We sell learning toys to importers and toy shops, and our range lacks a moving toy for children from three years. We need a talking, dancing toy robot that teaches shapes and numbers and walks across a table by itself.

1. Play: it speaks, plays music and lights its eyes. A child chooses among ten shapes, which can be felt as well as seen, starts it with one large control, and can switch it off.
2. Movement: it walks forward on hard, smooth floors at 20 mm/s or more. Head and arms must be movable too.
3. Power: 4.5 V nominal from alkaline cells that any supermarket stocks, about 2 W in play, and at least two hours from a set.
4. Size: with the arms down, no more than 250 mm high, 160 mm wide and 110 mm deep. No more than 500 g with cells.
5. Handling: it withstands 30 N across a fist, an ear or a shoe, and 50 N on anything that gets pressed. Holding a leg while it walks must not damage it.
6. Safety: EN 71 and EN 62115. The cells are reached only with a tool, and no fastener may come loose from the cover. No gap at a moving limb may admit a 5 mm rod.
7. Volume: 100,000 a year.
8. Price: about 4 euros to importers, so every motor and every minute of assembly must earn its place.
9. Making: we are an ordinary toy factory with moulding machines, decorating and hand assembly. Suppliers nearby offer wire and sheet metal work, turning, die casting, blow moulding, vacuum forming, rubber, electronics, springs, fasteners and packaging.

The designer's answer:

**What has to move, and what a hand can move**

The brief asks for walking, plus a head and arms that move. Four euros will not pay for a motor at each joint, so one motor works the legs and the child turns the head and arms. These joints must stay where they are put. A silicone ring in each does that: at the shoulder, a 1.5 mm cord is squeezed into a 1.15 mm gap.

For walking I consider a driven wheel under fixed feet, a motor for each leg, and one crankshaft for both legs. The wheel is cheapest, but then nothing dances. Two motors need two gear trains and something to keep the legs in step. One crankshaft does that by itself: its ends have flats facing opposite ways, so the two D-bored cranks can only stand half a turn apart.

**A shuffle that keeps the body upright**

Each crank pin has a 3 mm throw and runs in a slot 22.8 mm from the hip axle. The leg swings asin(3/22.8), about 7.5°, each way, and the ankle, 62.5 mm below the hip, moves 8.2 mm each way.

If the foot were fixed to the leg, its 50 mm wheelbase would tilt by the same 7.5° and lift one roller 6.5 mm. So a parallel link, 15 mm behind the lever, joins torso and shoe and keeps the sole level. Both feet stay on the floor and nothing has to balance.

Each shoe has two 14 mm rollers. The toe roller has a soft tyre and a ratchet, so the foot pushed back locks while the other rolls on. A turn of the crank gives 4 × 62.5 × sin 7.5° = 33 mm. I allow a seventh for play and for the ratchet finding a tooth, which leaves 28 mm.

**Torque from cells to floor**

The toy weighs an estimated 435 g, or 4.3 N. Suppose drag takes a third of that, 1.4 N. The feet move apart by 16.4 mm per radian of crank, so the crank needs 1.4 × 16.4 = 23 mN m.

A 130-size brushed motor on 4.5 V should give about 0.7 mN m at 6,600 rpm. A worm drive of about 105 to 1 at 35% efficiency would leave 26 mN m, which is too close. Four spur stages of 10 and 32 teeth give 3.2⁴ = 105 to 1. With two thirds of the torque left, that is a little over 48 mN m at 63 rpm. The walk then comes to 28 × 63/60 = 29 mm/s.

A held leg would stall the motor and load the last teeth. So the output gear runs loose on a hub that is pressed on the crankshaft, and a spring presses the gear's grooves on the hub's ridges. The spring gives about 1.6 N/mm × 6 mm = 9.6 N, and I estimate slip near 110 mN m, over twice the running torque.

Gears are moulded acetal; the three compound ones turn on bought 2 mm dowels. The clutch hub, levers, links and pawls are nylon.

**A child's pull on a shoe**

Thirty newtons sideways at the sole, 87 mm below the hip axle, make 2.6 N m. A 7 mm ABS stub moulded on the gearbox would see 32M/πd³ = 78 MPa, and ABS yields near 40. A 4 mm steel axle through both gearbox walls sees 415 MPa. That is too much for a soft pin but comfortable for wire hardened like a class 10.9 screw, which yields near 900. The model names the steel, 23MnB4, but no hardness yet; the drawing must. Each lever has a hub 10.9 mm long on this axle and two ribs down its shank.

At the shoulder, 30 N at the middle of the fist, 53 mm from the axis, is 1.6 N m. The hub's lug meets a stop in the torso at about 12.3 mm radius with 130 N on 5 mm², or 26 MPa. On an ear, 30 N makes 1.3 N m at the neck, where another lug limits the turn to 25° each way and so saves the wires.

**Pressing with 50 N**

Ten raised ABS keys carry the shapes. They stand 2.2 mm proud and move 1 mm onto silicone domes with carbon pills, which is cheaper than ten switches. Behind the board, ribs on the gearbox stand about half a millimetre from the board's screw heads, so a hard push goes into the gearbox.

The GO button fills the crown. It stops on four ribs after 1 mm; its switch closes at 0.7 and bottoms at 1.3, so the ribs take the push. A slider is off in the middle and on at either end. It only signals a transistor, so its contacts carry no motor current.

**Cells and wires**

Motor 0.3 A, speaker on average about 0.11 A and lamps 0.02 A add up to 0.43 A, or 1.9 W before the speech chip. Two hours need about 0.9 Ah, or 1 Ah at the 0.5 A I allow with the chip. I expect less than that from AAA cells at this current and well over it from AA, so three AA cells it is, at 69 g. In the feet they would steady the toy, but supply leads would have to cross moving hips. They lie side by side in the back instead.

The door has two tabs and a screw in a brass insert; a washer keeps the screw on the door. No wire enters a limb. Six leads pass through the neck, held by a clip on the gearbox. The three plugs on the main board differ in size or pin count, so none can be swapped.

**Shells at 100,000 a year**

Blow moulding or vacuum forming would give cheap skins but no screw bosses, bearings or stops, and each of those would become another piece to fit. Injection-moulded ABS halves carry them all. Walls are 1.5 to 1.7 mm on most of body and limbs, with bosses along the pull and mostly 0.7° of draft. Cupped bosses locate the halves of head, torso, arms and gearbox, and tapping screws close them. The same left and right toe-and-sole mouldings serve both shoes.

**Order of assembly**

Crankshaft and motor are made up first, then laid with the gears in the gearbox. Shoes close round their rollers and the lower ends of lever and link. The legs slide on the hip axles, take E-clips and get their outer shells. The drive is screwed into the torso rear, and the head and arms are laid in. The chest, with panel and board, closes the torso once the plugs are in; cells and door come last. For service, four screws in the back open the torso.

**Check against the brief**

- Play: met in layout: ten raised shapes, GO, off position, voice and eye lamps. Sound is to be tested. Music and the lessons in shapes and numbers rest on the chip's recordings, which aren't in the model yet.
- Movement: head and arms turn by hand, met. Speed is 29 mm/s by calculation against 20, to be tested.
- Power: 3 × 1.5 = 4.5 V, met. The 2 W and the two hours are to be tested; I reckon with up to 0.5 A running, or 2.25 W, so loud passages may exceed 2 W. If they do, the speaker's series resistor must be larger.
- Size: 221 mm high at mid-stride with the button lifted, about 143 mm over the fists, 97 mm deep at full stride, against 250, 160 and 110. Met.
- Mass: estimated 435 g against 500, to be confirmed by weighing.
- 30 N and 50 N: axle, once hardened, and shoulder stop hold by calculation, at 415 MPa against 900 and 26 against 40. The rest of these load paths is to be worked out at its weakest sections and then tested, above all lever, neck, ears, GO button, panel and the glued lenses, as is the clutch, with the stress its slip puts on the teeth.
- Safety: tool-only access and captive screw met. The shoulders' 1.15 mm gap keeps out a 5 mm rod. The torso floor follows each thigh to keep the gap below 5 mm; this, the gaps at the ankles and both standards are to be tested.
- Volume: the processes suit 100,000 a year. They are your own moulding and hand assembly and the trades you list nearby, so making is met.
- Price: not costed. One motor, hand-turned joints, moulded gears and bought pins serve it; the many separate mouldings work against it. Parts and assembly minutes must be costed before release; above 4 euros, mouldings must be merged.

Some weak spots stay open. The linkage eyes have 0.1 mm play each, which lets the body pitch about 0.2/15, nearly 1° each way. The pawls rely on gravity and a dry pin. If the walk falters, the eyes must fit closer and the pawls need springs, which the model lacks. The sole clears the floor by only 1.5 mm, so carpet will stop it. Nothing is sealed against water.

design.py (build123d, millimetres) builds the pieces and their assembly, and ends with product, the parts list, where each made piece names the folder of its shop programs. Its other words: bodies: what moves as one, the first standing still; joins: how the copies of a body hold; joints: a tree, each at 0 in the pose drawn; holds_by: the pair that keeps a setting, or hand, or load; flexible: thin and springy; stops: copies that meet at the end of a range; loops: pins that close a linkage; couples: gears, screws, belts and cables; followers: pushed along until they touch; rolls: how it runs on the floor; springs: their two ends; cables: drawn only; order: each copy with the way it comes from, and how far; show: about six seconds of the product at work; along: threaded on before the wire is fixed; bends: pressed aside as the other moves; yearly: how many are made in a year; spec: the ratings, loads, sizes and flows of such a product; drives: what moves each axis. Part 1 of 4:

FILE: design.py
"""Talking, dancing learning robot: one motor shuffles both legs; head and arms are turned by hand.

The robot faces -y and its left is +x. Torso, gearbox and head mouldings are drawn at their height above the floor,
arms about the shoulder's face, legs about the hip and shoes under the ankle. A left piece is drawn, the right one mirrored.
"""

import math
from bisect import bisect
from functools import cache
from itertools import accumulate

from build123d import *


# ---------------------------------------------------------------- mouldings and screws
WALL = 1.7
RIB = 1.2
DRAFT, PIN_DRAFT = 0.7, 0.55
PLAY = 0.25  # on the diameter of a running fit
PIVOT_PLAY = 0.1  # on the diameter of a nylon eye on a steel pin
PRESS = 0.06  # interference of a hub on the crankshaft
LEAD_IN = 0.4  # chamfer at the mouth of a bore
PEG_D, GLUE_GAP = 2.6, 0.15  # a glued peg's socket and its play
SCREW_D, SMALL_SCREW_D = 2.6, 2.2
SCREW_L, LONG_SCREW_L, SMALL_SCREW_L = 10, 12, 8  # two diameters of full thread grip
PILOT_SHARE, PILOT_DEPTH = 0.8, 9.5  # a pilot hole's mouth as a share of the screw, and the depth of a blind one

# ---------------------------------------------------------------- pose
NECK_POSE = -9
LEFT_ARM_POSE, RIGHT_ARM_POSE = -3, -6  # forward of hanging

# ---------------------------------------------------------------- head
HEAD_Z = 184
HEAD_HALF = (43.4, 34.8, 34)  # half its width, depth and height
# height, half width, front, back, fullness
HEAD_ROWS = [(149, 26.4, -26.4, 26.4, 2), (152, 26.8, -26.5, 26.5, 2), (155, 30.3, -28.5, 28.2, 2.05), (159, 34.8, -30.8, 30.3, 2.1), (165, 39, -33, 32.3, 2.2),
             (174, 42.3, -34.6, 34, 2.2), (184, 43.4, -34.8, 34.5, 2.2), (195, 41.7, -32.5, 32.5, 2.2), (203, 37.7, -28.7, 28.7, 2.2), (209, 32.2, -24, 24, 2.15),
             (214, 24.3, -17.5, 17.5, 2.1), (216.8, 15, -10.8, 10.8, 2), (217.8, 7, -5, 5, 2)]
EAR_X, EAR_D, EAR_HIGH = 38, 39, 6.5
EAR_NECK_D, EAR_FLANGE_D, EAR_GROOVE, EAR_KEY = 28, 32, WALL + 0.35, 2
EAR_RING_D, EAR_TEETH, EAR_TOOTH = 24.5, 8, 3.2
ENGRAVE = 0.4
EYE_X, EYE_Z, EYE_W, EYE_H, EYE_LEAN = 17.6, 185.5, 20.4, 24.6, 6
EYE_FRONT, EYE_R, EYE_TURN, EYE_RISE = -33, 33, 17, 4.5  # the lens is part of a ball that looks outward and up
EYE_RIM_W, EYE_RIM_HIGH = 2.4, 0.8
EYE_SEAT_Y, LENS_WALL, LENS_FLANGE, LENS_LIP, LENS_DRAFT = -22, 1.2, 1.2, 1.5, 1.5
DIFFUSER_LUG = 7.5  # its screw lies on the head's middle, so far above or below the eyes
LED_D, LED_SOCKET = 5, 8
NOSE_Z, NOSE_D, NOSE_Y = 180.3, 8.4, -36.6
SMILE = [(-6, 174.6), (0, 172.4), (6, 174.6)]
FACE_LINE = [(0, 160), (12, 160.4), (23, 163), (30.5, 169.5), (33.3, 181), (34.2, 193), (34.4, 203), (34.4, 210)]
FACE_LINE_DEEP = 0.65
GO_W, GO_FRONT, GO_BACK, GO_PROUD = 26, -22.5, 17, 2.2
GO_FOOT_Z, GO_FLANGE = 207, 1.5
GO_LIFT, GO_TRAVEL = 0.5, 1  # its room above, and its way down to four ribs: past the point where the switch closes, short of the switch's end
SWITCH_Y = -3
HEAD_BOARD_Z, HEAD_BOARD_W, HEAD_BOARD_L, HEAD_BOARD_Y = 199, 24, 24, 1
SPEAKER_Z, SPEAKER_Y, SPEAKER_SCREW_X = 177, 24, 23.5
SPEAKER_NIP = 0.15  # the clamp's bosses are so much short, and the screws spring it on the rim
GRILLE_D, GRILLE_PITCH, GRILLE_RINGS = 3, 4.6, 3  # a third of the cone's area is open
HEAD_SCREWS = [(23, 206, -8.3), (27.5, 166.5, -11)]  # x, z and the y of the joint

# ---------------------------------------------------------------- neck
NECK_Z = 150
NECK_D, NECK_FLANGE_D, NECK_LUG_R, NECK_LUG_W, NECK_STOP_T = 24, 31, 19, 8, 2.4
NECK_CORD, NECK_RING_GAP = 1.5, 2.05  # the ring lies free between flange and wall
NECK_RIB_XS, NECK_RIB_W, NECK_SQUEEZE = (-8, 0, 8), 1.4, 0.3  # the ends of six ribs press it on the spigot: 0.08 N m
NECK_TURN = 25  # each way
NECK_FLANGE_Z = NECK_Z - WALL - NECK_RING_GAP

# ---------------------------------------------------------------- torso
# height, half width, front, back, fullness of back and front
TORSO_ROWS = [(60, 21, -11, 14, (2.6, 2.4)), (64.5, 28, -19.5, 20, (2.8, 2.4)), (69, 33, -24, 23.5, (3.1, 2.4)), (76, 38, -28, 26, (3.4, 2.4)), (85, 40.8, -31, 26.5, (3.4, 2.4)),
              (98, 41.3, -32.8, 26.5, (3.2, 2.4)), (113, 39.8, -33, 26.5, (3.2, 2.4)), (127, 37.3, -32, 26.8, (3.2, 2.4)), (137, 35.5, -30.3, 27, (3, 2.4)),
              (144, 34.2, -28.7, 27, (2.8, 2.4)), (148, 32.6, -27.6, 27, (2.5, 2.3)), (151, 29.5, -26.8, 26.8, (2.1, 2.1))]
CROTCH_Z, CROTCH_X, GROIN_ANGLE = 62.3, 7, 38
# x, y and corner radius of the opening in the torso's floor; it follows the thigh's swing, so that no gap takes a 5 mm rod
THIGH_HOLE = [(6.9, -6.9, 10), (12.4, -14.8, 12), (21, -17.9, 20), (30, -17.1), (31, -35), (55, -35), (55, 35), (29, 35), (28, 21.2), (21, 21.4, 20), (13.3, 19.3, 14), (6.9, 12, 10)]
TORSO_SCREWS = [(28, 142, 1.2), (36, 101, 1.2)]  # x, z and the y of the joint
PACK_W, PACK_Y, PACK_TOP, PACK_BOTTOM, PACK_CHAMFER = 52, 36, 143.2, 73.5, 8
CELL_D, CELL_L, CELL_PITCH = 14.3, 50.3, 15.2  # IEC LR6
BAY_W, BAY_Z, BAY_L, BAY_FLOOR_Y = 46, 112, 56, 19.4  # for three IEC LR6 cells of up to 14.5 x 50.5
CELL_Y = BAY_FLOOR_Y + CELL_D / 2
DOOR_W, DOOR_TAB_X, DOOR_TAB_W, DOOR_TAB_L, DOOR_SCREW_Z = 48.4, 9, 4.5, 1.8, 78.5
DOOR_Y = PACK_Y - WALL
DOOR_SCREW_D, DOOR_SCREW_L, DOOR_SCREW_HEAD = 2.5, 6, 4.7  # ISO 7046 M2.5 x 6
INSERT_D, INSERT_L = 3.5, 4  # heat-set insert M2.5 for a hole of 3.5; its knurl, 0.4 larger, melts in and is not drawn
RETAINER_D, RETAINER_T = 5, 0.3  # it keeps the screw on the door
CONTACT_T, CONTACT_H, CONTACT_SIDE, CONTACT_SLOT, DIMPLE_D, DIMPLE_H = 0.3, 12.5, 6.8, 0.5, 2.4, 0.6
CELL_SPRING_WIRE, CELL_SPRING_D, CELL_SPRING_COILS, CELL_SPRING_FREE = 0.5, 4.8, 4, 8
CELL_SPRING_FITTED = BAY_L - CELL_L - DIMPLE_H - 2 * CONTACT_T
LIP_T = 1  # the lips over the contacts let a cell's plus through and keep a flat end off
BARB_W, BARB_L, BARB_X, BARB_Y, BARB_RISE = 1.6, 8, 4.1, 5.5, 4
CONTACT_R, TAG_W, TAG_L, TAG_HOLE_D, TAG_HOLE_Y = 0.5, 3, 3.2, 1.1, -2

# ---------------------------------------------------------------- chest panel
PANEL_Y, PANEL_Z, PANEL_R, PANEL_BACK, PANEL_FACET = -36.2, 108, 100, -21, 1.2  # its face is part of a ball
# x, z and corner radius of the shield's left half, from the tip up
SHIELD = [(0, 67.3, 2), (15.5, 76.4, 40), (27.5, 88.6, 40), (33.6, 98.6, 4), (24.3, 143.8, 7), (9.8, 143.8, 2.5), (7.8, 136, 2.5)]
KEY_PROUD, KEY_TRAVEL, KEY_FLANGE, KEY_WALL, KEY_EDGE = 2.2, 1, 1, 1.2, 0.3
KEY_PLACES = {"Circle": (-18.2, 126.6), "Rectangle": (0, 126), "Hexagon": (18.2, 126.6), "Star": (-22, 112.5), "Diamond": (-7.2, 112.3), "Triangle": (7.5, 111.3),
              "Square": (22, 112.5), "Pentagon": (-21.8, 97), "Oval": (0, 97), "Heart": (21.8, 97.8)}
NARROW_KEYS, NARROW_KEY_D = ("Star", "Diamond", "Triangle"), 6.9  # their hollow is round
KEY_PEG_D, KEY_PEG_L = 1.4, 3  # a peg behind the panel stands in a notch of each flange, so that a key goes in one way only
KEY_PEG_ANGLES = {"Star": 270, "Diamond": 130, "Triangle": 270, "Pentagon": 270, "Heart": 215}  # from the key's middle; the others have it on top
BOARD_Y, BOARD_T, BOARD_TOP, BOARD_BOTTOM = -22.5, 1.6, 133.5, 77
BOARD_SCREWS = [(11.3, 119.3), (14, 87.5)]
MAT_T, MAT_BOTTOM, DOME_D, DOME_TOP_D, DOME_H = 1, 91.5, 8.4, 5.4, 4
PILL_D, PILL_T, VENT_W, VENT_DEEP, VENT_ZS = 3.5, 0.5, 1.2, 0.3, (126.3, 112, 97.3)
SLIDER_Z, SLIDER_TRAVEL, KNOB_D, KNOB_Y, SLOT_L, SLOT_W = 83.3, 2, 6, -36.4, 11.4, 6.8
KNOB_PLATE_Y = -29.4
FLANK_LEAN = math.degrees(math.atan2(SHIELD[3][0] - SHIELD[4][0], SHIELD[4][1] - SHIELD[3][1]))
LUG_W = 6
PANEL_SCREWS = [(33.1, 113, -10.2), (-33.1, 113, -10.2), (0, 141.1, -20)]  # x, z and the y of the joint

# ---------------------------------------------------------------- leads
LEAD_D, POWER_LEAD_D = 0.9, 1.2  # 28 and 26 AWG
CLIP_Y, CLIP_L, CLIP_GAP = -3, 4, 0.75
BOARD_HOLE_D, LEAD_HOLE_D, SLIDE_HOLE_D, TACT_HOLE_D = 2.4, 0.8, 0.9, 1
NECK_LEADS = {"VCC": "red", "GO": "yellow", "EYES": "green", "COMMON": "black", "SPK1": "white", "SPK2": "blue"}
# JST sockets on the main board, no two alike: pins, pitch, length, width, height, and the height with the plug in
SOCKETS = {"Head": (6, 1.25, 10.75, 4.25, 4.05, 7.3), "Motor": (2, 1.25, 5.75, 4.25, 4.05, 7.3), "Battery": (2, 2, 7.95, 5, 6.6, 8.6)}
SOCKET_PLACES = {"Head": (22, 117), "Motor": (-22.2, 118), "Battery": (-23.5, 104)}  # x and z, beside the gearbox
SOCKET_WALL, SOCKET_FLOOR = 0.6, 1.2
# where the leads are soldered to the head board, (x, y)
HEAD_PADS = {"VCC": (-6.5, 4), "GO": (-3.9, 4), "EYES": (-1.3, 4), "COMMON": (1.3, 4), "A1": (8.5, -4), "K1": (8.5, -7.5), "A2": (-8.5, -4), "K2": (-8.5, -7.5)}

# ---------------------------------------------------------------- shoulders and arms
SHOULDER_X, SHOULDER_Z, SHOULDER_RISE, SHOULDER_D, SHOULDER_GAP = 38.9, 131, 10, 32.4, 1.15
SHOULDER_BLEND = (5.5, 1.6)  # the stub flares into the torso: how far along and how far out
HUB_D, HUB_CORD = 18, 1.5
HUB_FLANGE_D, HUB_LUG_R, HUB_STOP_W, HUB_FLOOR, HUB_PEG_D, HUB_PEG_R = 21, 13.8, 5, 3, 3.6, 6.3
ARM_BACK, ARM_FORWARD = 45, 125
ARM_MID = 13.8  # the seam, from the shoulder's face
ARM_WALL, FIST_WALL = 1.5, 2.1  # the back of the fist is thicker, for a push on it
CAP_X, CAP_TILT, CAP_D, CAP_DROP = 21, 11, 22.5, 3.4
OVAL_W, OVAL_H, OVAL_HIGH, OVAL_SUNK, OVAL_RIM, OVAL_RIM_HIGH = 13.5, 17, 1.3, 0.9, 1.5, 0.6
# y, z, forward tilt, half width and half depth of the sleeve
SLEEVE = [(2.5, -5, -8, 5.5, 10.5), (3.8, -12, -6, 8.6, 11), (4.5, -18, 0, 10.6, 11.4), (4.4, -24, 10, 11.5, 11.8), (2.8, -30, 22, 11.5, 11.7), (-0.2, -36, 30, 10.6, 10.7), (-4, -42, 32, 9.4, 9.4), (-7, -46.8, 32, 8, 8)]
CREASES = [(4.5, -22.5, 7, 11.3), (4.1, -25.8, 13, 11.6), (3.3, -29, 19, 11.6)]  # y, z, tilt and radius of the folds at the elbow
WRIST = SLEEVE[-2][:3]
CUFF_D, CUFF_W, CUFF_STUDS = 21.8, 6, 8
CUFF_SEAT_D, CUFF_PEG_L = 18.4, 2.5
# along the forearm, front, back, inner side, outer side, fullness
FIST_ROWS = [(3.4, -8.4, 8.4, -8, 8.4, 2.1), (7, -10, 10, -7.6, 9.4, 2.3), (11.5, -11, 11.2, -6.8, 9.8, 2.4), (21.5, -11, 11.2, -6, 9.4, 2.4)]
FIST_END = 8
FINGERS, FINGER_PITCH, FINGER_L, FINGER_W, FINGER_AT = 4, 4.9, 15, 6.8, 14
FINGER_IN, FINGER_OUT = 7.2, 8.4  # from the seam
THUMB, THUMB_AT, THUMB_GAP = (7.6, 4.4, 7.6), (10.5, -7.6), (7, 2.4)
FIST_SCREW_AT = 7.5

# ---------------------------------------------------------------- gearbox, all
HIP_Y, HIP_Z = 2, 87  # the middle of a leg's top
LEVER_Y, LINK_Y = PIVOT_YS = -6, 9  # the pivots of lever and link, from the leg's middle; the body's weight stands between them
HIP_AXLE_D, HIP_BOSS_D, HIP_BOSS_L, HIP_AXLE_END = 4, 7, 4, 1.6
E_CLIP_D, E_CLIP_T, GROOVE_D, GROOVE_W = 7, 0.6, 3.2, 0.65  # DIN 6799 3.2
CRANK_RISE, CRANK_R, CRANK_D, CRANK_PIN_D, SHAFT_D, SHAFT_L, SHAFT_CHAMFER = 22, 3, 11, 4, 3, 50, 0.3
SHAFT_FLAT, SHAFT_FLAT_L, SHAFT_FLANGE_D, SHAFT_FLANGE_T = 0.5, 6, 4.6, 1
MODULE, PINION_TEETH, WHEEL_TEETH, SHIFT, BACKLASH = 0.5, 10, 32, 0.4, 0.08
WHEEL_W, OUTPUT_W, PINION_W, LONG_PINION_W, GEAR_GAP = 2.5, 3, 3, 8, 0.5  # the long pinion spans the output gear's lift out of its clutch
AXLE_D, AXLE_L, LONG_AXLE_L, AXLE_IN = 2, 12, 16, 2.6
TRAIN_ANGLES = (205, 91, 33, 90)  # from each axis to the next, crankshaft to motor
BOX_HALF, BOX_FRONT, BOX_BACK, BOX_BOTTOM, BOX_TOP, BOX_WALL = 19, -18.4, 16, 82, 141, 1.6
BOX_SCREWS = [(-11.3, 92), (8.6, 97), (-11.3, 127.2)]
BOX_LUG_X, BOX_LUG_Z, BOX_LUG_Y, CRADLE_X = 26.8, 121.5, 12, 12.2
CLUTCH_D, CLUTCH_SLEEVE_D, CLUTCH_DOGS, DOG_H, CLUTCH_FLANGE, CLUTCH_SLEEVE_L, COLLAR_T = 11, 5.4, 6, 0.6, 3, 5.5, 2
SPRING_WIRE, SPRING_D, SPRING_COILS, SPRING_FREE, SPRING_FITTED = 0.7, 7.4, 5, 18, 12
MOTOR_D, MOTOR_FLATS, MOTOR_L, MOTOR_CAP, MOTOR_TABS, MOTOR_TAB_X = 20.1, 15.1, 25, 5, 3, 6.6  # 130 size
MOTOR_FLOAT, PINION_WELL_D = 0.2, 7.2
MOTOR_SHAFT_D, MOTOR_SHAFT_L, MOTOR_BOSS_D, MOTOR_BOSS_H = 2, 9, 6.1, 1.6
MOTOR_X = MOTOR_L + BOX_WALL - BOX_HALF  # its front, and the seam of the gearbox
WHEEL_XS = [MOTOR_X + MOTOR_SHAFT_L - 1.2 - k * (WHEEL_W + GEAR_GAP) for k in range(3)]  # the free faces of the three wheels step toward the motor
CLUTCH_X = WHEEL_XS[2] - WHEEL_W - GEAR_GAP - CLUTCH_FLANGE
CENTRES = MODULE * (PINION_TEETH + WHEEL_TEETH) / 2
CRANK_AT, THIRD_AT, SECOND_AT, FIRST_AT, MOTOR_AT = accumulate(
    TRAIN_ANGLES, lambda p, a: (p[0] + CENTRES * math.cos(math.radians(a)), p[1] + CENTRES * math.sin(math.radians(a))), initial=(HIP_Y, HIP_Z + CRANK_RISE))
STAGE = WHEEL_TEETH / PINION_TEETH

# ---------------------------------------------------------------- legs
LEG_X, LEG_L = 28.5, 62.5
LEG_WALL = 1.6
# depth below the hip, front, back, inner side, outer side, fullness
LEG_ROWS = [(-4, -12.5, 12.4, -9, 7, 2.2), (-0.5, -14.5, 14, -11, 8.2, 2.2), (3, -16, 15, -13, 11.4, 2.2), (8, -17.3, 16.6, -15.5, 14.6, 2.3), (16, -18, 17.7, -19.5, 15.6, 2.55),
            (22, -18.3, 17.9, -20, 15.9, 2.5), (26, -19.3, 18, -21.2, 16, 2.5), (30, -18.4, 17.8, -20.1, 16.2, 2.5),
            (34, -18.5, 17.5, -20, 16.3, 2.5), (47, -18, 17, -18.8, 16.2, 2.5), (56, -16.5, 16.5, -17.2, 15.8, 2.6), (74, -15.5, 16, -16.5, 15.5, 2.7)]
LEG_END, LEG_TUCK = 12, 3.6
ANKLE_BALL, ANKLE_BALL_AT, ANKLE_BALL_HIGH = (6, 9.3, 10.5), 60.3, 3.1
KNEE_AT, KNEE_TILT, BAND_W, BAND_T, BAND_RIBS = 43.3, 4, 11, 1.9, 3
KNEE_PEG_L, KNEE_SOCKET_X = 3.5, 11
PAD, PAD_Y, PAD_Z, KNEE_SEAM = (11.6, 7.6, 12), -14.6, -43.5, 0.03
HIP_SCREW, HIP_WELL_D, SHIN_SCREW = (-9.5, -5.6), 6.8, (-9.5, -54.3)
LEVER_T, LEVER_W, LEVER_HUB_D, LEVER_BOSS_L, LINK_W, LINK_EYE_D = 3, 9, 8.6, 9, 5.5, 7.7
LEVER_RIB_T, LEVER_RIB_Y = 1.7, 2.2  # two ribs take a sideways pull on the foot
ANKLE_PIN_D, ANKLE_PIN_L, ANKLE_EYE_D, ANKLE_EYE_L = 2.5, 14, 5.5, 6
END_PLAY = 0.15  # at each face of a hip's eye
CRANK_REACH, CRANK_LEAN = math.hypot(LEVER_Y, CRANK_RISE), math.degrees(math.atan2(-LEVER_Y, CRANK_RISE))  # from the lever's pivot to the crankshaft
SWING = math.degrees(math.atan2(CRANK_R, CRANK_REACH))
ANKLE_Z = HIP_Z - LEG_L * math.cos(math.radians(SWING))

# ---------------------------------------------------------------- shoes
SHOE_MID_Z = 8
# along the shoe from the ankle, height above its widest line, half width, fullness
SHOE_ROWS = [(-48.5, 27.6, 22.8, 2.4), (-25, 27, 23.1, 2.4), (-20, 24, 23, 2.4), (-15, 20.5, 22.5, 2.4), (-6, 19, 21.6, 2.5), (6, 19.5, 20.8, 2.6), (32, 21, 19.9, 2.6)]
TOE_ROUND, HEEL_ROUND = 19, 15
SOLE_Z, WELT_Z = 1.5, 5
ARCH = (-11, 3, 2)  # from, to and height
SHOE_WALL, SIDE_T = 2.5, 1.1
SIDE_EDGE = [(11.3, 5), (12.6, 12), (16, 17.6), (21, 20.3)]
SIDE_RIBS = [(-43.3, -22, 8.4), (-42.4, -22.5, 12.4), (-39.5, -23, 16.3)]
SIDE_RIB_W = 3
SADDLE_L, SADDLE_DEEP, SADDLE_FLARE = 17.8, 13.4, 34
SHOE_SCREWS = [(-17.5, 10.5), (9.3, 9)]
ROLLER_D, ROLLER_L, ROLLER_YS, ROLLER_AXLE_L = 14, 13, (-29, 20.8), 30
TYRE_BORE, TYRE_W, RATCHET_D, RATCHET_ROOT_D, RATCHET_TEETH = 6.8, 8.5, 11.4, 9, 12
TYRE_SEAT_D = 7  # the tyre is stretched on
PAWL_AT, PAWL_HUB_D, PAWL_W, PAWL_BITE, PAWL_LIFT = (-21, 17.5), 4.6, 3, 105, 15  # the pawl bites ahead of the ratchet's top, far from the line between their pins
PAWL_WEIGHT_L, PAWL_WEIGHT_T, PAWL_STOP_D, PAWL_STOP_AT = 7, 2.8, 3, 6  # a blade weights the pawl, and a peg of the shoe ends its lift

# ---------------------------------------------------------------- bought switches and speaker
SPEAKER_D = 36  # outside diameter
SPEAKER_H = 5.5  # depth over all
SPEAKER_RIM = 2.4  # width of the gasket on the rim
SPEAKER_RIM_H = 0.7  # gasket thickness
SPEAKER_TRAY = 3  # basket depth, rim to floor
SPEAKER_FLOOR = 29  # diameter of the basket's floor
SPEAKER_CUP = 16  # magnet cup diameter
SPEAKER_VENT = 3  # vents in the floor
TACT_W, TACT_H, TACT_BODY_H, TACT_BUTTON_D, TACT_PX, TACT_PY = 6, 5, 3.5, 3.5, 6.5, 4.5
TACT_CLOSES, TACT_TRAVEL = 0.7, 1.3  # its rubber dome gives on after the contact has closed
TACT_FLOOR, TACT_DOME_TOP = 0.4, 2.9
SLIDE_L, SLIDE_W, SLIDE_H, SLIDE_LEVER, SLIDE_LEVER_X, SLIDE_LEVER_Y = 11.6, 6, 4.5, 4, 2, 1.5
KNOB_FOOT_Y = BOARD_Y - SLIDE_H - 0.4
SLIDE_PINS = [(x, y) for y in (-1.25, 1.25) for x in (-3, -1, 1, 3)]

UPRIGHT = Plane((0, 0, 0), x_dir=(0, 0, 1), z_dir=(0, 1, 0))
HANGING = Plane((0, 0, 0), x_dir=(0, 0, -1), z_dir=(1, 0, 0))
LENGTHWISE = Plane((0, 0, 0), x_dir=(0, -1, 0), z_dir=(1, 0, 0))
SHOULDER = Pos(SHOULDER_X, 0, SHOULDER_Z) * Rot(0, -SHOULDER_RISE, 0)
SIDES = (1, -1)
FRONT, REAR = -1, 1
INNER, OUTER = -1, 1
FAR = 70  # past the outside of any shell


# ================================================================ shapes that many pieces share
def tan(angle):
    return math.tan(math.radians(angle))


def polar(r, angle, centre=(0, 0)):
    return centre[0] + r * math.cos(math.radians(angle)), centre[1] + r * math.sin(math.radians(angle))


def both_sides(places):
    return [(s * p[0], *p[1:]) for p in places for s in SIDES]


def section(x, y0, y1, z0, z1, n, mid, slope, side):
    """Half an outline across X at x: y0 to y1 wide at height mid, z0 to z1 high. n: 2 is an ellipse, 3 is full; (above, below). It leans in from mid by slope, the draft."""
    y, half = (y0 + y1) / 2, (y1 - y0) / 2
    high, power = (z1 - mid, n[0]) if side > 0 else (z0 - mid, n[1])
    lean = min(slope * abs(high), 0.6 * half)
    turns = [k * math.pi / 400 for k in range(401)]
    rise = [abs(math.sin(t)) ** (2 / power) if 0 < k < 400 else 0 for k, t in enumerate(turns)]
    fine = [Vector(x, y + (half - lean * r) * math.copysign(abs(math.cos(t)) ** (2 / power), math.cos(t)), mid + high * r) for t, r in zip(turns, rise)]
    run = [0, *accumulate((b - a).length for a, b in zip(fine, fine[1:]))]
    spots = [(bisect(run, s := run[-1] * k / 12) - 1, s) for k in range(1, 12)]
    points = [fine[0], *(fine[i] + (fine[i + 1] - fine[i]) * ((s - run[i]) / (run[i + 1] - run[i])) for i, s in spots), fine[-1]]
    ways = [Vector(0, -lean, way * high).normalized() * (run[-1] / 12) for way in (1, -1)]
    return Wire([Edge.make_spline(points, ways, parameters=list(range(13)), scale=False), Edge.make_line((x, y0, mid), (x, y1, mid))])


def rounded(row, depth, how):
    """Rows that close an end over depth: a "dome", or a "barrel" about the pull, which narrows at its tip for draft."""
    x, y0, y1, z0, z1, n = row
    y, out = (y0 + y1) / 2, []
    for f in (0.12, 0.2, 0.3, 0.4, 0.5, 0.6, 0.7, 0.8, 0.87, 0.93, 0.97, 0.99, 1):
        fz = f if how == "dome" else 1 - (1 - f) ** 4 * 0.6
        out.append((x + depth * (1 - math.sqrt(1 - f * f)), y + (y0 - y) * f, y + (y1 - y) * f, z0 * fz, z1 * fz, n))
    return out


def even(rows, count):
    """Rows at even steps, on curves that pass through the given ones and never overshoot them."""
    flat = [(*r[:5], *(r[5] if isinstance(r[5], tuple) else (r[5], r[5]))) for r in rows]
    steps = [math.hypot(b[0] - a[0], max(abs(v - u) for u, v in zip(a[1:5], b[1:5]))) for a, b in zip(flat, flat[1:])]
    rates = [[(v - u) / h for u, v in zip(a, b)] for a, b, h in zip(flat, flat[1:], steps)]
    slopes = [rates[0], *([2 * p * q / (p + q) if p * q > 0 else 0 for p, q in zip(a, b)] for a, b in zip(rates, rates[1:])), rates[-1]]
    out = []
    for i in range(count):
        s, k = i * sum(steps) / (count - 1), 0
        while k < len(steps) - 1 and s > steps[k]:
            s, k = s - steps[k], k + 1
        t, h = s / steps[k], steps[k]
        r = [(1 + 2 * t) * (1 - t) ** 2 * a + t * (1 - t) ** 2 * h * p + t * t * (3 - 2 * t) * b + t * t * (t - 1) * h * q for a, b, p, q in zip(flat[k], flat[k + 1], slopes[k], slopes[k + 1])]
        out.append((*r[:5], (r[5], r[6])))
    return out


def half_body(rows, side, at, inset=0.0, start=None, end=None, count=22, past=0.6):
    """A smooth solid along X of the plane at, through rows (x, y0, y1, z0, z1, n), on one side of z = 0 and a little past it.
    inset gives what lies so far under its skin. start and end, (depth, "dome" or "barrel"), close an end."""
    def slope(k, i):
        a, b = rows[max(k - 1, 0)], rows[min(k + 1, len(rows) - 1)]
        return (b[i] - a[i]) / (b[0] - a[0])

    laid = [(r[0], *(r[i] + inset * math.hypot(1, slope(k, i)) * (1 if i % 2 else -1) for i in range(1, 5)), r[5]) for k, r in enumerate(rows)]
    for way, how in ((1, start), (-1, end)):
        first, *rest = laid[::way]
        first = (first[0] + way * (inset if how else -0.5 * inset), *first[1:])
        laid = ((rounded(first, way * (how[0] - inset), how[1]) if how else [first]) + rest)[::way]
    laid = even(laid, count)
    near = [(laid[max(k - 1, 0)], laid[min(k + 1, count - 1)]) for k in range(count)]
    steep = [min(math.hypot(1, max(abs(b[1] - a[1]), abs(b[2] - a[2])) / (b[0] - a[0])), 4) for a, b in near]
    return Solid.make_loft([at * section(*r, -side * (past + 0.1 * inset), tan(1) * s, side) for r, s in zip(laid, steep)])


def rod(d, a, b, draft=0.0):
    """A round pin from a to b, d across at a, that widens toward b by draft."""
    way = Vector(b) - Vector(a)
    plane = Plane(a, z_dir=way)
    return Solid.make_cone(d / 2, d / 2 + way.length * tan(draft), way.length, plane) if draft else Solid.make_cylinder(d / 2, way.length, plane)


def bearing_bore(d, a, b):
    """A long bore, which a pin from each half of the mould forms; it is d across in the middle."""
    middle = (Vector(a) + Vector(b)) / 2
    return [rod(d, middle, end, PIN_DRAFT) for end in (a, b)]


def lead_in(d, mouth, way):
    """The chamfer at the mouth of a bore that runs this way."""
    return rod(d - 0.2, Vector(mouth) + Vector(way) * (LEAD_IN + 0.1), mouth, 45)


def eye_bore(d, a, b):
    """A straight bore from a to b with a lead-in at each end."""
    way = (Vector(b) - Vector(a)).normalized()
    return [rod(d, a, b), lead_in(d, a, way), lead_in(d, b, -way)]


def across(axis, at):
    """The sketch plane square to an axis: (y, z) across "x", (x, z) across "y" and (x, y) across "z"."""
    return {"x": Plane.YZ.offset(at), "y": Plane.XZ.offset(-at), "z": Plane.XY.offset(at)}[axis]


def prism(shape, axis, a, b, draft=0.0):
    """A sketch, or a function that gives it grown by a margin, drawn along an axis from a to b. It widens toward b by draft."""
    ends = [shape(g) for g in (0, abs(b - a) * tan(draft))] if callable(shape) else [shape]
    first = across(axis, a) * ends[0].face()
    if not draft:
        return Solid.extrude(first, Vector(*[(b - a) * (axis == k) for k in "xyz"]))
    return Solid.make_loft([first.outer_wire(), (across(axis, b) * ends[1].face()).outer_wire()], ruled=True)


def outline(corners, grow=0.0):
    """A polygon through corners (u, v) or (u, v, radius), counterclockwise, grown by a margin."""
    turns = []
    for before, here, after in zip(corners[-1:] + corners, corners, corners[1:] + corners):
        a, b = (Vector(here[:2]) - Vector(before[:2])).normalized(), (Vector(after[:2]) - Vector(here[:2])).normalized()
        point = Vector(here[:2]) + (Vector(a.Y, -a.X) + Vector(b.Y, -b.X)) * (grow / (1 + a.dot(b)))
        if len(here) == 2:
            turns.append([point])
            continue
        r, half = max(here[2] + math.copysign(1, a.cross(b).Z) * grow, 0.2), math.acos(a.dot(b)) / 2
        turns.append([point - a * r * math.tan(half), point + (b - a).normalized() * r * (1 / math.cos(half) - 1), point + b * r * math.tan(half)])
    edges = []
    for turn, following in zip(turns, turns[1:] + turns):
        edges += [Edge.make_three_point_arc(*turn)] if len(turn) == 3 else []
        edges.append(Edge.make_line(turn[-1], following[0]))
    return Sketch([Face(Wire(edges))])


def slab(axis, a, b, u, v, draft=0.0, r=None):
    """A block along an axis from a to b that spans u and v at a, widens toward b by draft, and may have round corners."""
    (u0, u1), (v0, v1) = sorted(u), sorted(v)
    corners = [(*p, r) if r else p for p in ((u0, v0), (u1, v0), (u1, v1), (u0, v1))]
    return prism(lambda g: outline(corners, g), axis, a, b, draft)


def oval(w, h, centre=(0, 0), turn=0.0):
    with BuildSketch() as shape:
        with Locations(centre):
            Ellipse(w / 2, h / 2, rotation=turn)
    return shape.sketch


def stadium(a, b, w):
    way = Vector(b) - Vector(a)
    with BuildSketch() as shape:
        with Locations((Vector(a) + Vector(b)) / 2):
            SlotCenterToCenter(way.length, w, rotation=math.degrees(math.atan2(way.Y, way.X)))
    return shape.sketch


def ball(r, centre):
    return Pos(centre) * Solid.make_sphere(r)


def egg(radii, centre, pole="z"):
    """An ellipsoid with these half axes."""
    turned = Solid.make_sphere(1) if pole == "z" else Solid.make_sphere(1, Plane.YZ)
    return Pos(centre) * turned.transform_geometry(Matrix([[radii[0], 0, 0, 0], [0, radii[1], 0, 0], [0, 0, radii[2], 0], [0, 0, 0, 1]]))


def turned(points, axis=Axis.Z):
    """A solid of revolution from (radius, height) points."""
    with BuildPart() as part:
        with BuildSketch(Plane.XZ if axis == Axis.Z else Plane.XY):
            Polygon(*[p if axis == Axis.Z else p[::-1] for p in points], align=None)
        revolve(axis=axis)
    return part.part


def mirrored(piece):
    with BuildPart() as other:
        add(piece)
        mirror(about=Plane.YZ, mode=Mode.REPLACE)
    return other.part


class Fixing:
    """A tapping screw between two mouldings. at is the middle of the face where they meet, way the direction in which the screw goes."""

    def __init__(self, at, way, d=SCREW_D, well=None, floor=WALL):
        self.at, self.way, self.d, self.floor = Vector(at), Vector(way), d, floor
        self.well_d = well or 2 * d + 0.4
        self.tube_d = self.well_d + 2 * RIB

    def along(self, s):
        return self.at + self.way * s

    def boss(self, length=FAR / 2, depth=None):
        return rod(2 * self.d, self.at, self.along(length), DRAFT) - self.pilot(depth or length + 1)

    def pilot(self, depth):
        return rod(PILOT_SHARE * self.d, self.along(-1), self.along(depth), -PIN_DRAFT)

    def tube(self, length=FAR, cup=0.0):
        """The tube round the well; a cup at its end takes the tip of the boss and locates the two mouldings."""
        tube = rod(self.tube_d, self.along(cup), self.along(-length), DRAFT)
        return tube - [rod(2 * self.d + PLAY, self.at, self.along(cup + 1)), lead_in(2 * self.d + PLAY, self.along(cup), -self.way)] if cup else tube

    def well(self, length=FAR):
        return rod(self.well_d, self.along(-self.floor), self.along(-length), DRAFT) + self.hole()

    def hole(self):
        return rod(self.d + 0.3, self.along(1), self.along(-self.floor - 1))


# ================================================================ head
HEAD_FIXINGS = [Fixing((x, y, z), (0, -1, 0)) for x, z, y in both_sides(HEAD_SCREWS)]
DIFFUSER_Y = EYE_SEAT_Y + LENS_FLANGE
DIFFUSER_FIXINGS = [Fixing((0, DIFFUSER_Y, EYE_Z + s * DIFFUSER_LUG), (0, -1, 0), SMALL_SCREW_D, floor=RIB) for s in SIDES]
SPEAKER_LIP = SPEAKER_RIM_H + 0.5  # gasket and steel rim of the speaker
SPEAKER_FIXINGS = [Fixing((s * SPEAKER_SCREW_X, SPEAKER_Y - SPEAKER_LIP - 3, SPEAKER_Z), (0, 1, 0), SMALL_SCREW_D) for s in SIDES]


@cache
def head_skin(side, inset=0.0):
    fx, fy, fz = (1 - inset / half for half in HEAD_HALF)
    rows = [(HEAD_Z + (z - HEAD_Z) * fz, -w * fx, w * fx, front * fy, back * fy, n) for z, w, front, back, n in HEAD_ROWS]
    return half_body(rows, side, UPRIGHT, count=30, past=0.6 + 0.1 * inset)


def head_half(side, inset=0.0):
    """Half the head, with flats for the ears and on the torso."""
    return head_skin(side, inset) & slab("y", -side * 0.2 * inset, side * FAR, (inset - EAR_X, EAR_X - inset), (NECK_Z + 0.05 + inset, NECK_Z + 2 * FAR), -DRAFT)


def eye(grow, hand=1):
    return oval(EYE_W + 2 * grow, EYE_H + 2 * grow, (hand * EYE_X, EYE_Z), 0.001 + hand * EYE_LEAN)


def go_outline(grow):
    """The button from above: round in front, square behind, and a little wider at the head's seam."""
    w, r = GO_W / 2, GO_W / 2 - 2
    return outline([(-w + 0.4, GO_FRONT, r), (w - 0.4, GO_FRONT, r), (w, 0), (w - 0.3, GO_BACK, 3), (-w + 0.3, GO_BACK, 3), (-w, 0)], grow)


def neck_spigot(side):
    with BuildPart() as spigot:
        add(rod(NECK_FLANGE_D, (0, 0, NECK_FLANGE_Z - 3), (0, 0, NECK_Z)))
        if side == REAR:
            add(slab("y", 0, NECK_LUG_R, (-NECK_LUG_W / 2 - NECK_LUG_R * tan(DRAFT), NECK_LUG_W / 2 + NECK_LUG_R * tan(DRAFT)), (NECK_FLANGE_Z - 3, NECK_Z), -DRAFT))
        add(slab("y", 0, side * NECK_D, (-NECK_D, NECK_D), (NECK_FLANGE_Z - 2, NECK_FLANGE_Z), -DRAFT), mode=Mode.INTERSECT)
        add(rod(NECK_D, (0, 0, NECK_FLANGE_Z - 1), (0, 0, NECK_Z + 1)) & slab("y", 0, side * FAR, (-FAR, FAR), (0, 3 * FAR)))
    return spigot.part


def head_openings():
    neck = rod(NECK_D - 2 * WALL, (0, 0, NECK_FLANGE_Z - 4), (0, 0, NECK_Z + 4))
    ears = [rod(EAR_NECK_D + PLAY, (s * (EAR_X - 3), 0, HEAD_Z), (s * FAR, 0, HEAD_Z))
            + slab("x", s * (EAR_X - 3), s * FAR, (-EAR_KEY / 2 - 0.1, EAR_KEY / 2 + 0.1), (HEAD_Z, HEAD_Z + EAR_FLANGE_D / 2 + 0.2)) for s in SIDES]
    return [neck, *ears, prism(go_outline(PLAY), "z", GO_FOOT_Z, GO_FOOT_Z + 20)]


def go_guides(side):
    """Two ribs beside the button; its flanges catch under them."""
    x = GO_W / 2 + PLAY + 0.05
    return [slab("y", -side, side * FAR / 2, (s * (x + 0.5), s * (x + 0.5 + RIB)), (GO_FOOT_Z + GO_LIFT + 0.12, GO_FOOT_Z + 20), DRAFT) for s in SIDES]


def board_holder(x, tip, root, edge):
    """A rib from the shell with a slot for the switch board; the GO button bottoms on its upper edge."""
    rise = abs((GO_FRONT if root < 0 else GO_BACK) - tip) * tan(DRAFT)
    rib = slab("y", tip, root, (x - RIB / 2, x + RIB / 2), (HEAD_BOARD_Z - 2.4, GO_FOOT_Z - RIB - GO_TRAVEL - rise), DRAFT)
    return rib - slab("y", edge, 2 * tip - edge, (x - 2, x + 2), (HEAD_BOARD_Z, HEAD_BOARD_Z + BOARD_T + 0.05), DRAFT)


def stroke(points, w):
    """A line of even width through points, as a sketch."""
    path = Edge.make_spline([Vector(p) for p in points])
    sides = [[path.position_at(k / 24) + path.tangent_at(k / 24).cross(Vector(0, 0, s * w / 2)) for k in range(25)] for s in SIDES]
    with BuildSketch() as shape:
        with BuildLine():
            Spline(*sides[0])
            Spline(*sides[1])
            Line(sides[0][0], sides[1][0])
            Line(sides[0][-1], sides[1][-1])
        make_face()
    return shape.sketch


def eye_rim(hand):
    """A round bead that lies half sunk in the face."""
    line, skin = eye(EYE_RIM_W / 2 - 0.1, hand).edge(), head_skin(FRONT)
    hits = [min(skin.find_intersection_points(Axis((p.X, -FAR, p.Y), (0, 1, 0))), key=lambda hit: hit[0].Y) for p in (line.position_at(k / 16) for k in range(16))]
    r = (EYE_RIM_W ** 2 / 4 + EYE_RIM_HIGH ** 2) / (2 * EYE_RIM_HIGH) + 0.3
    path = Edge.make_spline([point - normal * (r - EYE_RIM_HIGH) for point, normal in hits], periodic=True)
    bead = Face(Wire.make_circle(r, Plane(path @ 0, x_dir=(path % 0).cross(hits[0][1]).cross(path % 0) * -1, z_dir=path % 0)))
    return Solid.sweep(bead, Wire([path.trim(0, 0.5), path.trim(0.5, 1)]), is_frenet=True)


@cache
def make_head_front():
    with BuildPart() as room:
        add(head_half(FRONT, WALL))
        add([f.boss() for f in HEAD_FIXINGS + DIFFUSER_FIXINGS], mode=Mode.SUBTRACT)
        add([prism(lambda g: eye(LENS_LIP + 0.1 + g, s), "y", EYE_SEAT_Y, -FAR / 1.5, LENS_DRAFT) for s in SIDES], mode=Mode.SUBTRACT)  # sleeves for the lenses
        add(go_guides(FRONT), mode=Mode.SUBTRACT)
        add([board_holder(s * 4.5, HEAD_BOARD_Y - HEAD_BOARD_L / 2 + 2, -FAR / 1.5, HEAD_BOARD_Y - HEAD_BOARD_L / 2 - 0.1) for s in SIDES], mode=Mode.SUBTRACT)
    with BuildPart() as lines:
        add(prism(stroke([(-x, z) for x, z in FACE_LINE[:0:-1]] + FACE_LINE, 0.9), "y", -FAR, -2.5))
        add(prism(stroke(SMILE, 1.1), "y", -FAR, -20))
        add(Pos(0, FACE_LINE_DEEP, 0) * head_skin(FRONT), mode=Mode.SUBTRACT)
    with BuildPart() as head:
        add(head_half(FRONT))
        add(lines.part, mode=Mode.SUBTRACT)
        add([eye_rim(s) for s in SIDES])
        add(prism(lambda g: outline([(*polar(NOSE_D / 2 - 0.8, 60 * k, (0, NOSE_Z)), 0.6) for k in range(6)], g), "y", NOSE_Y, NOSE_Y + 3, 20))
        add(neck_spigot(FRONT))
        add(room.part, mode=Mode.SUBTRACT)
        add([prism(lambda g: eye(0.05 + g, s), "y", -FAR / 2 - 2, EYE_SEAT_Y + 1, LENS_DRAFT) for s in SIDES], mode=Mode.SUBTRACT)
        add(head_openings(), mode=Mode.SUBTRACT)
    return head.part


def grille():
    places = [(0, 0)] + [polar(ring * GRILLE_PITCH, 360 * k / (6 * ring)) for ring in range(1, GRILLE_RINGS + 1) for k in range(6 * ring)]
    return [rod(GRILLE_D, (x, SPEAKER_Y, SPEAKER_Z + z), (x, FAR, SPEAKER_Z + z)) for x, z in places]


@cache
def make_head_rear():
    with BuildPart() as seat:
        add(rod(SPEAKER_D + 2 * RIB + 0.2, (0, SPEAKER_Y - SPEAKER_LIP + 0.1, SPEAKER_Z), (0, FAR / 1.5, SPEAKER_Z), DRAFT))
        add(rod(SPEAKER_D + 0.2, (0, 0, SPEAKER_Z), (0, SPEAKER_Y, SPEAKER_Z)), mode=Mode.SUBTRACT)
        add(rod(SPEAKER_D - 1.6, (0, 0, SPEAKER_Z), (0, FAR, SPEAKER_Z), -DRAFT), mode=Mode.SUBTRACT)
    tubes = [f.tube(cup=1.2) for f in HEAD_FIXINGS]
    with BuildPart() as room:
        add(head_half(REAR, WALL))
        add([seat.part, *tubes, *[Pos(0, SPEAKER_NIP, 0) * f.boss() for f in SPEAKER_FIXINGS], *go_guides(REAR)], mode=Mode.SUBTRACT)
        add([board_holder(s * (HEAD_BOARD_W / 2 - 3.2), 4, FAR / 1.5, HEAD_BOARD_Y + HEAD_BOARD_L / 2 + 0.1) for s in SIDES], mode=Mode.SUBTRACT)
        add([slab("y", 4, FAR / 1.5, (s * (HEAD_BOARD_W / 2 + 0.4), s * (HEAD_BOARD_W / 2 + 0.4 + RIB)), (HEAD_BOARD_Z - 2, HEAD_BOARD_Z + BOARD_T + 2), DRAFT) for s in SIDES], mode=Mode.SUBTRACT)
    with BuildPart() as head:
        add(head_half(REAR))
        add(neck_spigot(REAR))
        add(room.part, mode=Mode.SUBTRACT)
        add([t & slab("y", -FAR, 0, (-FAR, FAR), (0, 4 * FAR)) for t in tubes])
        add([*head_openings(), *grille(), *[f.well() for f in HEAD_FIXINGS]], mode=Mode.SUBTRACT)
    return head.part


def ear_dome(inset):
    rise = EAR_HIGH - 1
    r = (EAR_D ** 2 / 4 + rise ** 2) / (2 * rise)
    return Pos(0, 0, EAR_HIGH - r) * Solid.make_sphere(r - inset, Plane.YZ)


@cache
def make_ear():
    """A dome with a grooved neck, which the head's seam traps; z = 0 lies on the head's flat."""
    with BuildSketch() as gear:
        Circle(EAR_RING_D / 2 + 0.5)
        with PolarLocations(EAR_RING_D / 2 + EAR_TOOTH / 2, EAR_TEETH // 2):
            Trapezoid(3, EAR_TOOTH + 0.6, 75, rotation=-90)
        with PolarLocations(EAR_RING_D / 2 + EAR_TOOTH / 2 - 0.4, EAR_TEETH // 2, start_angle=360 / EAR_TEETH):
            Rectangle(EAR_TOOTH - 0.4, 3.6)
        Circle(EAR_RING_D / 2 - 0.5, mode=Mode.SUBTRACT)
    with BuildPart() as ear:
        add(turned([(0, -EAR_GROOVE - RIB), (EAR_FLANGE_D / 2, -EAR_GROOVE - RIB), (EAR_FLANGE_D / 2, -EAR_GROOVE - 0.1), (EAR_NECK_D / 2, -EAR_GROOVE), (EAR_NECK_D / 2, 0.05),
                    (EAR_D / 2, 0.3), (EAR_D / 2, EAR_HIGH + 1), (0, EAR_HIGH + 1)]))
        add(ear_dome(0), mode=Mode.INTERSECT)
        add(slab("z", -EAR_GROOVE - 0.5, 0.5, (-EAR_KEY / 2, EAR_KEY / 2), (EAR_NECK_D / 2 - 0.5, EAR_FLANGE_D / 2 - 0.2)))
        add(rod(EAR_NECK_D - 2 * RIB, (0, 0, -5), (0, 0, EAR_HIGH), -1) & ear_dome(WALL + ENGRAVE), mode=Mode.SUBTRACT)
        add(prism(gear.sketch, "z", 1, EAR_HIGH + 1) - ear_dome(ENGRAVE), mode=Mode.SUBTRACT)
    return ear.part


def lens_ball(inset):
    look = Vector(tan(EYE_TURN), -1, tan(EYE_RISE)).normalized()
    return ball(EYE_R - inset, Vector(EYE_X, EYE_FRONT, EYE_Z) - look * EYE_R)


@cache
def make_left_lens():
    with BuildPart() as lens:
        add(prism(eye, "y", -FAR / 2, EYE_SEAT_Y + 0.5, LENS_DRAFT))
        add(lens_ball(0), mode=Mode.INTERSECT)
        add(prism(eye(LENS_LIP), "y", EYE_SEAT_Y, DIFFUSER_Y))
        add(prism(lambda g: eye(g - LENS_WALL), "y", -FAR / 2, DIFFUSER_Y + 1, LENS_DRAFT) & lens_ball(LENS_WALL), mode=Mode.SUBTRACT)
    return lens.part


def make_right_lens():
    return mirrored(make_left_lens())

@cache
def make_diffuser():
    """A dimpled plate behind a lens, which carries its lamp; z = 0 lies on the lens."""
    with BuildPart() as diffuser:
        with BuildSketch():
            Ellipse(EYE_W / 2 + LENS_LIP, EYE_H / 2 + LENS_LIP)
            add(stadium((EYE_X, DIFFUSER_LUG), (EYE_X / 3, DIFFUSER_LUG / 3), 6))
        extrude(amount=RIB)
        add(rod(LED_D + 2 * RIB, (0, 0, RIB + LED_SOCKET), (0, 0, RIB / 2), DRAFT))
        add(rod(LED_D, (0, 0, RIB), (0, 0, RIB + LED_SOCKET), PIN_DRAFT), mode=Mode.SUBTRACT)
        with Locations((EYE_X, DIFFUSER_LUG)):
            Hole(SMALL_SCREW_D / 2 + 0.15)
        dimples = [(3 * i, 3 * j) for i in range(-2, 3) for j in range(-3, 4) if math.hypot(i / 2.6, j / 3.3) < 1]
        add([rod(1.8, (x, y, -0.1), (x, y, 0.3), -55) for x, y in dimples], mode=Mode.SUBTRACT)
    return diffuser.part


def go_dome(inset):
    """The crown of the button: the top of an egg, flatter across the head than from front to back."""
    top, along, over = HEAD_ROWS[-1][0] + GO_PROUD, 42, 75
    return egg((math.sqrt(over * 30) - inset, math.sqrt(along * 30) - inset, 30 - inset), (0, 0, top - 30), "x")


@cache
def make_go_button():
    stem_z = HEAD_BOARD_Z + BOARD_T + TACT_H
    with BuildPart() as button:
        add(prism(go_outline, "z", GO_FOOT_Z - RIB, GO_FOOT_Z + 15, -DRAFT))
        add(go_dome(0), mode=Mode.INTERSECT)
        add(slab("z", GO_FOOT_Z - RIB, GO_FOOT_Z, (-GO_W / 2 - GO_FLANGE - 0.5, GO_W / 2 + GO_FLANGE + 0.5), (SWITCH_Y - 7, SWITCH_Y + 13), r=1))
        add(prism(lambda g: go_outline(g - 1.4), "z", GO_FOOT_Z - 2, GO_FOOT_Z + 15, -DRAFT) & go_dome(WALL), mode=Mode.SUBTRACT)
        add([slab("z", stem_z, GO_FOOT_Z + 16, (-u, u), (SWITCH_Y - v, SWITCH_Y + v), DRAFT) & go_dome(WALL / 4) for u, v in ((2.5, 0.5), (0.5, 2.5))])  # it stands on the plunger
    return button.part


@cache
def make_speaker_clamp():
    """A ring that presses the speaker's rim; z = 0 lies on the rim."""
    rise = SPEAKER_Y - SPEAKER_LIP - SPEAKER_FIXINGS[0].at.Y
    with BuildPart() as clamp:
        with BuildSketch(Plane.XY.offset(rise)):
            Circle(SPEAKER_D / 2 + 0.8)
            SlotCenterToCenter(2 * SPEAKER_SCREW_X, 6)
        extrude(amount=WALL)
        add(rod(SPEAKER_D - 0.6, (0, 0, 0), (0, 0, rise), 1))
        Hole(SPEAKER_D / 2 - 1.8)
        with Locations(*both_sides([(SPEAKER_SCREW_X, 0)])):
            Hole(SMALL_SCREW_D / 2 + 0.15)
    return clamp.part


@cache
def make_head_board():
    with BuildPart() as board:
        with BuildSketch():
            Rectangle(HEAD_BOARD_W, HEAD_BOARD_L)
            with Locations((0, SWITCH_Y - HEAD_BOARD_Y)), GridLocations(TACT_PX, TACT_PY, 2, 2):
                Circle(TACT_HOLE_D / 2, mode=Mode.SUBTRACT)
            with Locations(*[(x, y - HEAD_BOARD_Y) for x, y in HEAD_PADS.values()]):
                Circle(LEAD_HOLE_D / 2, mode=Mode.SUBTRACT)
        extrude(amount=BOARD_T)
    return board.part


# ================================================================ torso
TORSO_FIXINGS = [Fixing((x, y, z), (0, -1, 0), SMALL_SCREW_D if z > SHOULDER_Z else SCREW_D) for x, z, y in both_sides(TORSO_SCREWS)]
PANEL_FIXINGS = [Fixing((x, y, z), (0, -1, 0), SMALL_SCREW_D) for x, z, y in PANEL_SCREWS]
BOARD_FIXINGS = [Fixing((x, BOARD_Y, z), (0, -1, 0), SMALL_SCREW_D, floor=BOARD_T) for x, z in both_sides(BOARD_SCREWS)]
BOX_LUG_FIXINGS = [Fixing((s * BOX_LUG_X, BOX_LUG_Y, BOX_LUG_Z), (0, 1, 0), floor=2.4) for s in SIDES]
BAY_ENDS = (BAY_Z - BAY_L / 2, BAY_Z + BAY_L / 2)
INSERT_Y = DOOR_Y - RETAINER_T - 0.2
TAG_X = CELL_PITCH + 2.5
# where a contact has its dimples, its barbs and its solder tag
BRIDGE_CONTACT = [s * CELL_PITCH / 2 for s in SIDES], [s * (CELL_PITCH / 2 + BARB_X) for s in SIDES]
END_CONTACT = [0], [-BARB_X], CELL_PITCH - TAG_X


def groin(x, lift=0.0):
    """Height of the torso's slanted lower edge."""
    return CROTCH_Z + lift + (x - CROTCH_X) * tan(GROIN_ANGLE)


@cache
def torso_skin(side, inset=0.0):
    return half_body([(z, -w, w, front, back, n) for z, w, front, back, n in TORSO_ROWS], side, UPRIGHT, inset, count=26)


def flared_stub():
    (along, out), r, start = SHOULDER_BLEND, SHOULDER_D / 2 - 0.3, -SHOULDER_GAP - 1
    with BuildPart() as stub:
        with BuildSketch():
            with BuildLine():
                TangentArc((start, r), (start - along, r + out), tangent=(-1, 0))
                Polyline((start - along, r + out), (-16, r + out), (-16, 0), (0, 0), (0, r), (start, r))
            make_face()
        revolve(axis=Axis.X)
    return stub.part


def shoulder_stub(side, inset):
    face = -SHOULDER_GAP - inset
    stub = (rod(SHOULDER_D - 0.6 - 2 * inset, (-16, 0, 0), (0, 0, 0)) if inset else flared_stub()) & slab("y", -side * 0.4, side * FAR / 2, (-20, face), (-FAR, FAR), -0.6)
    return [SHOULDER * stub, (SHOULDER * stub).mirror(Plane.YZ)]


def pack_outline(grow, top=PACK_TOP):
    w = PACK_W / 2
    return outline([(PACK_CHAMFER - w, PACK_BOTTOM, 3), (w - PACK_CHAMFER, PACK_BOTTOM, 3), (w, PACK_BOTTOM + PACK_CHAMFER, 3), (w, top, 2.5), (-w, top, 2.5), (-w, PACK_BOTTOM + PACK_CHAMFER, 3)], grow)


def torso_half(side, inset=0.0):
    """Half the torso with its shoulder stubs and the pack on its back, flat under the head and at the crotch."""
    with BuildPart() as half:
        add(torso_skin(side, inset))
        add(shoulder_stub(side, inset))
        if side == REAR and inset:
            add(prism(lambda g: pack_outline(g - inset, BAY_ENDS[0] + 6), "y", DOOR_Y - inset, 12, 1))
        elif side == REAR:
            add(prism(pack_outline, "y", PACK_Y, 12, 1))
        add(slab("y", -side * 0.2 * inset, side * FAR, (-FAR, FAR), (CROTCH_Z + inset, NECK_Z - inset), -DRAFT), mode=Mode.INTERSECT)
    return half.part


def under_groin(side, wall=0.0):
    """All that lies under the torso's slanted edge, or under the inside of a wall along it."""
    low, x, lift = CROTCH_Z - 8, FAR / 1.4, wall / math.cos(math.radians(GROIN_ANGLE))
    start = CROTCH_X - wall
    corners = [(start, low), (x, low), (x, groin(x, lift)), (start, groin(start, lift) + 0.01)]
    return prism(lambda g: outline(corners, g), "y", -side, side * FAR, DRAFT)


def thigh_hole(top=HIP_Z + 15):
    return prism(outline(THIGH_HOLE), "z", CROTCH_Z - 9, top)


def hip_floors(side, wall=WALL):
    """The floor in front of each thigh or behind it, which keeps fingers out of the hip."""
    floor = under_groin(side, wall) - thigh_hole()
    return [floor, floor.mirror(Plane.YZ)]


def leg_openings(side):
    cuts = (under_groin(side), thigh_hole(CROTCH_Z + WALL + 0.5) & slab("y", -FAR, FAR, (0, CROTCH_X + 3), (0, FAR)))
    return [one for cut in cuts for one in (cut, cut.mirror(Plane.YZ))]


def torso_bores():
    """Bores for the hubs and the neck. Ramps at the seam and chamfers lead them in over the friction rings."""
    face, ring = -SHOULDER_GAP, HUB_D / 2 + HUB_CORD + 1
    ramps = prism(outline([(face + 0.1, -2.5), (face + 0.1, 2.5), (face - LEAD_IN, 0)]), "z", -ring, ring)
    hub = SHOULDER * (rod(HUB_D + PLAY, (face - WALL - 0.5, 0, 0), (2, 0, 0)) + ramps)
    neck = rod(NECK_D + PLAY, (0, 0, NECK_Z - WALL - 1), (0, 0, NECK_Z + 1)) + rod(NECK_D + PLAY - 0.2, (0, 0, NECK_Z - WALL + LEAD_IN + 0.1), (0, 0, NECK_Z - WALL - 0.1), 45)
    return [hub, hub.mirror(Plane.YZ), neck]


def neck_ribs(side):
    """Ribs under the top wall: their ends close on the neck's friction ring, and the head's flange runs under them."""
    r, low = NECK_D / 2 + NECK_CORD - NECK_SQUEEZE, NECK_FLANGE_Z + END_PLAY
    ribs = [slab("y", side * 5, side * FAR / 2, (x - NECK_RIB_W / 2, x + NECK_RIB_W / 2), (low + 0.1, NECK_Z), DRAFT) for x in NECK_RIB_XS]
    return [rib - rod(2 * r, (0, 0, low - 1), (0, 0, NECK_Z + 1)) for rib in ribs]


def shield(grow):
    return outline(SHIELD + [(-x, z, r) for x, z, r in SHIELD[:0:-1]], grow)


def panel_window():
    return prism(lambda g: shield(0.2 + g), "y", PANEL_BACK + 6, PANEL_Y, DRAFT)


@cache
def make_torso_front():
    under = -SHOULDER_GAP - WALL
    stop = SHOULDER * slab("y", -HUB_FLANGE_D / 2 - 0.35, -FAR / 3, (under - WALL - 0.15, under + 0.5), (-HUB_STOP_W / 2, HUB_STOP_W / 2), DRAFT)  # for the hub's lug
    with BuildPart() as room:
        add(torso_half(FRONT, WALL))
        add([f.boss() for f in TORSO_FIXINGS + PANEL_FIXINGS], mode=Mode.SUBTRACT)
        add([slab("y", -0.5, -FAR / 2, (f.at.X + math.copysign(0.7 * f.d, f.at.X), 2 * f.at.X), (f.at.Z - RIB / 2, f.at.Z + RIB / 2), DRAFT) for f in TORSO_FIXINGS[2:]], mode=Mode.SUBTRACT)
        add([stop, stop.mirror(Plane.YZ), *neck_ribs(FRONT), *hip_floors(FRONT)], mode=Mode.SUBTRACT)
    with BuildPart() as torso:
        add(torso_half(FRONT))
        add(room.part, mode=Mode.SUBTRACT)
        add([f.boss(f.at.Y) for f in TORSO_FIXINGS])
        add([*leg_openings(FRONT), *torso_bores()], mode=Mode.SUBTRACT)
        add(panel_window(), mode=Mode.SUBTRACT)
    return torso.part


def battery_bay():
    """The room for the cells, less its dividers and the ribs that hold the contacts."""
    with BuildPart() as bay:
        add(slab("y", BAY_FLOOR_Y, PACK_Y + 1, (-BAY_W / 2, BAY_W / 2), BAY_ENDS, DRAFT))
        for s in SIDES:
            x, end = s * CELL_PITCH / 2, BAY_Z + s * BAY_L / 2
            rib_top, lip = BAY_FLOOR_Y + CONTACT_H - 2, (end - s * (CONTACT_SLOT + 0.15), end - s * (CONTACT_SLOT + 0.15 + LIP_T))
            add(slab("y", BAY_FLOOR_Y + 3.5, BAY_FLOOR_Y - 1, (x - RIB / 2, x + RIB / 2), (BAY_Z - 18, BAY_Z + 18), 1), mode=Mode.SUBTRACT)
            add(slab("y", rib_top, BAY_FLOOR_Y - 1, (x - 0.5, x + 0.5), (end + s, lip[1] + s * 0.3), DRAFT), mode=Mode.SUBTRACT)
            for u in ((x - 2, x + 2), (BAY_W / 2 - 2.4, BAY_W / 2 + 1), (-BAY_W / 2 - 1, 2.4 - BAY_W / 2)):
                add(slab("y", rib_top, BAY_FLOOR_Y - 1, u, lip, DRAFT), mode=Mode.SUBTRACT)
    return bay.part
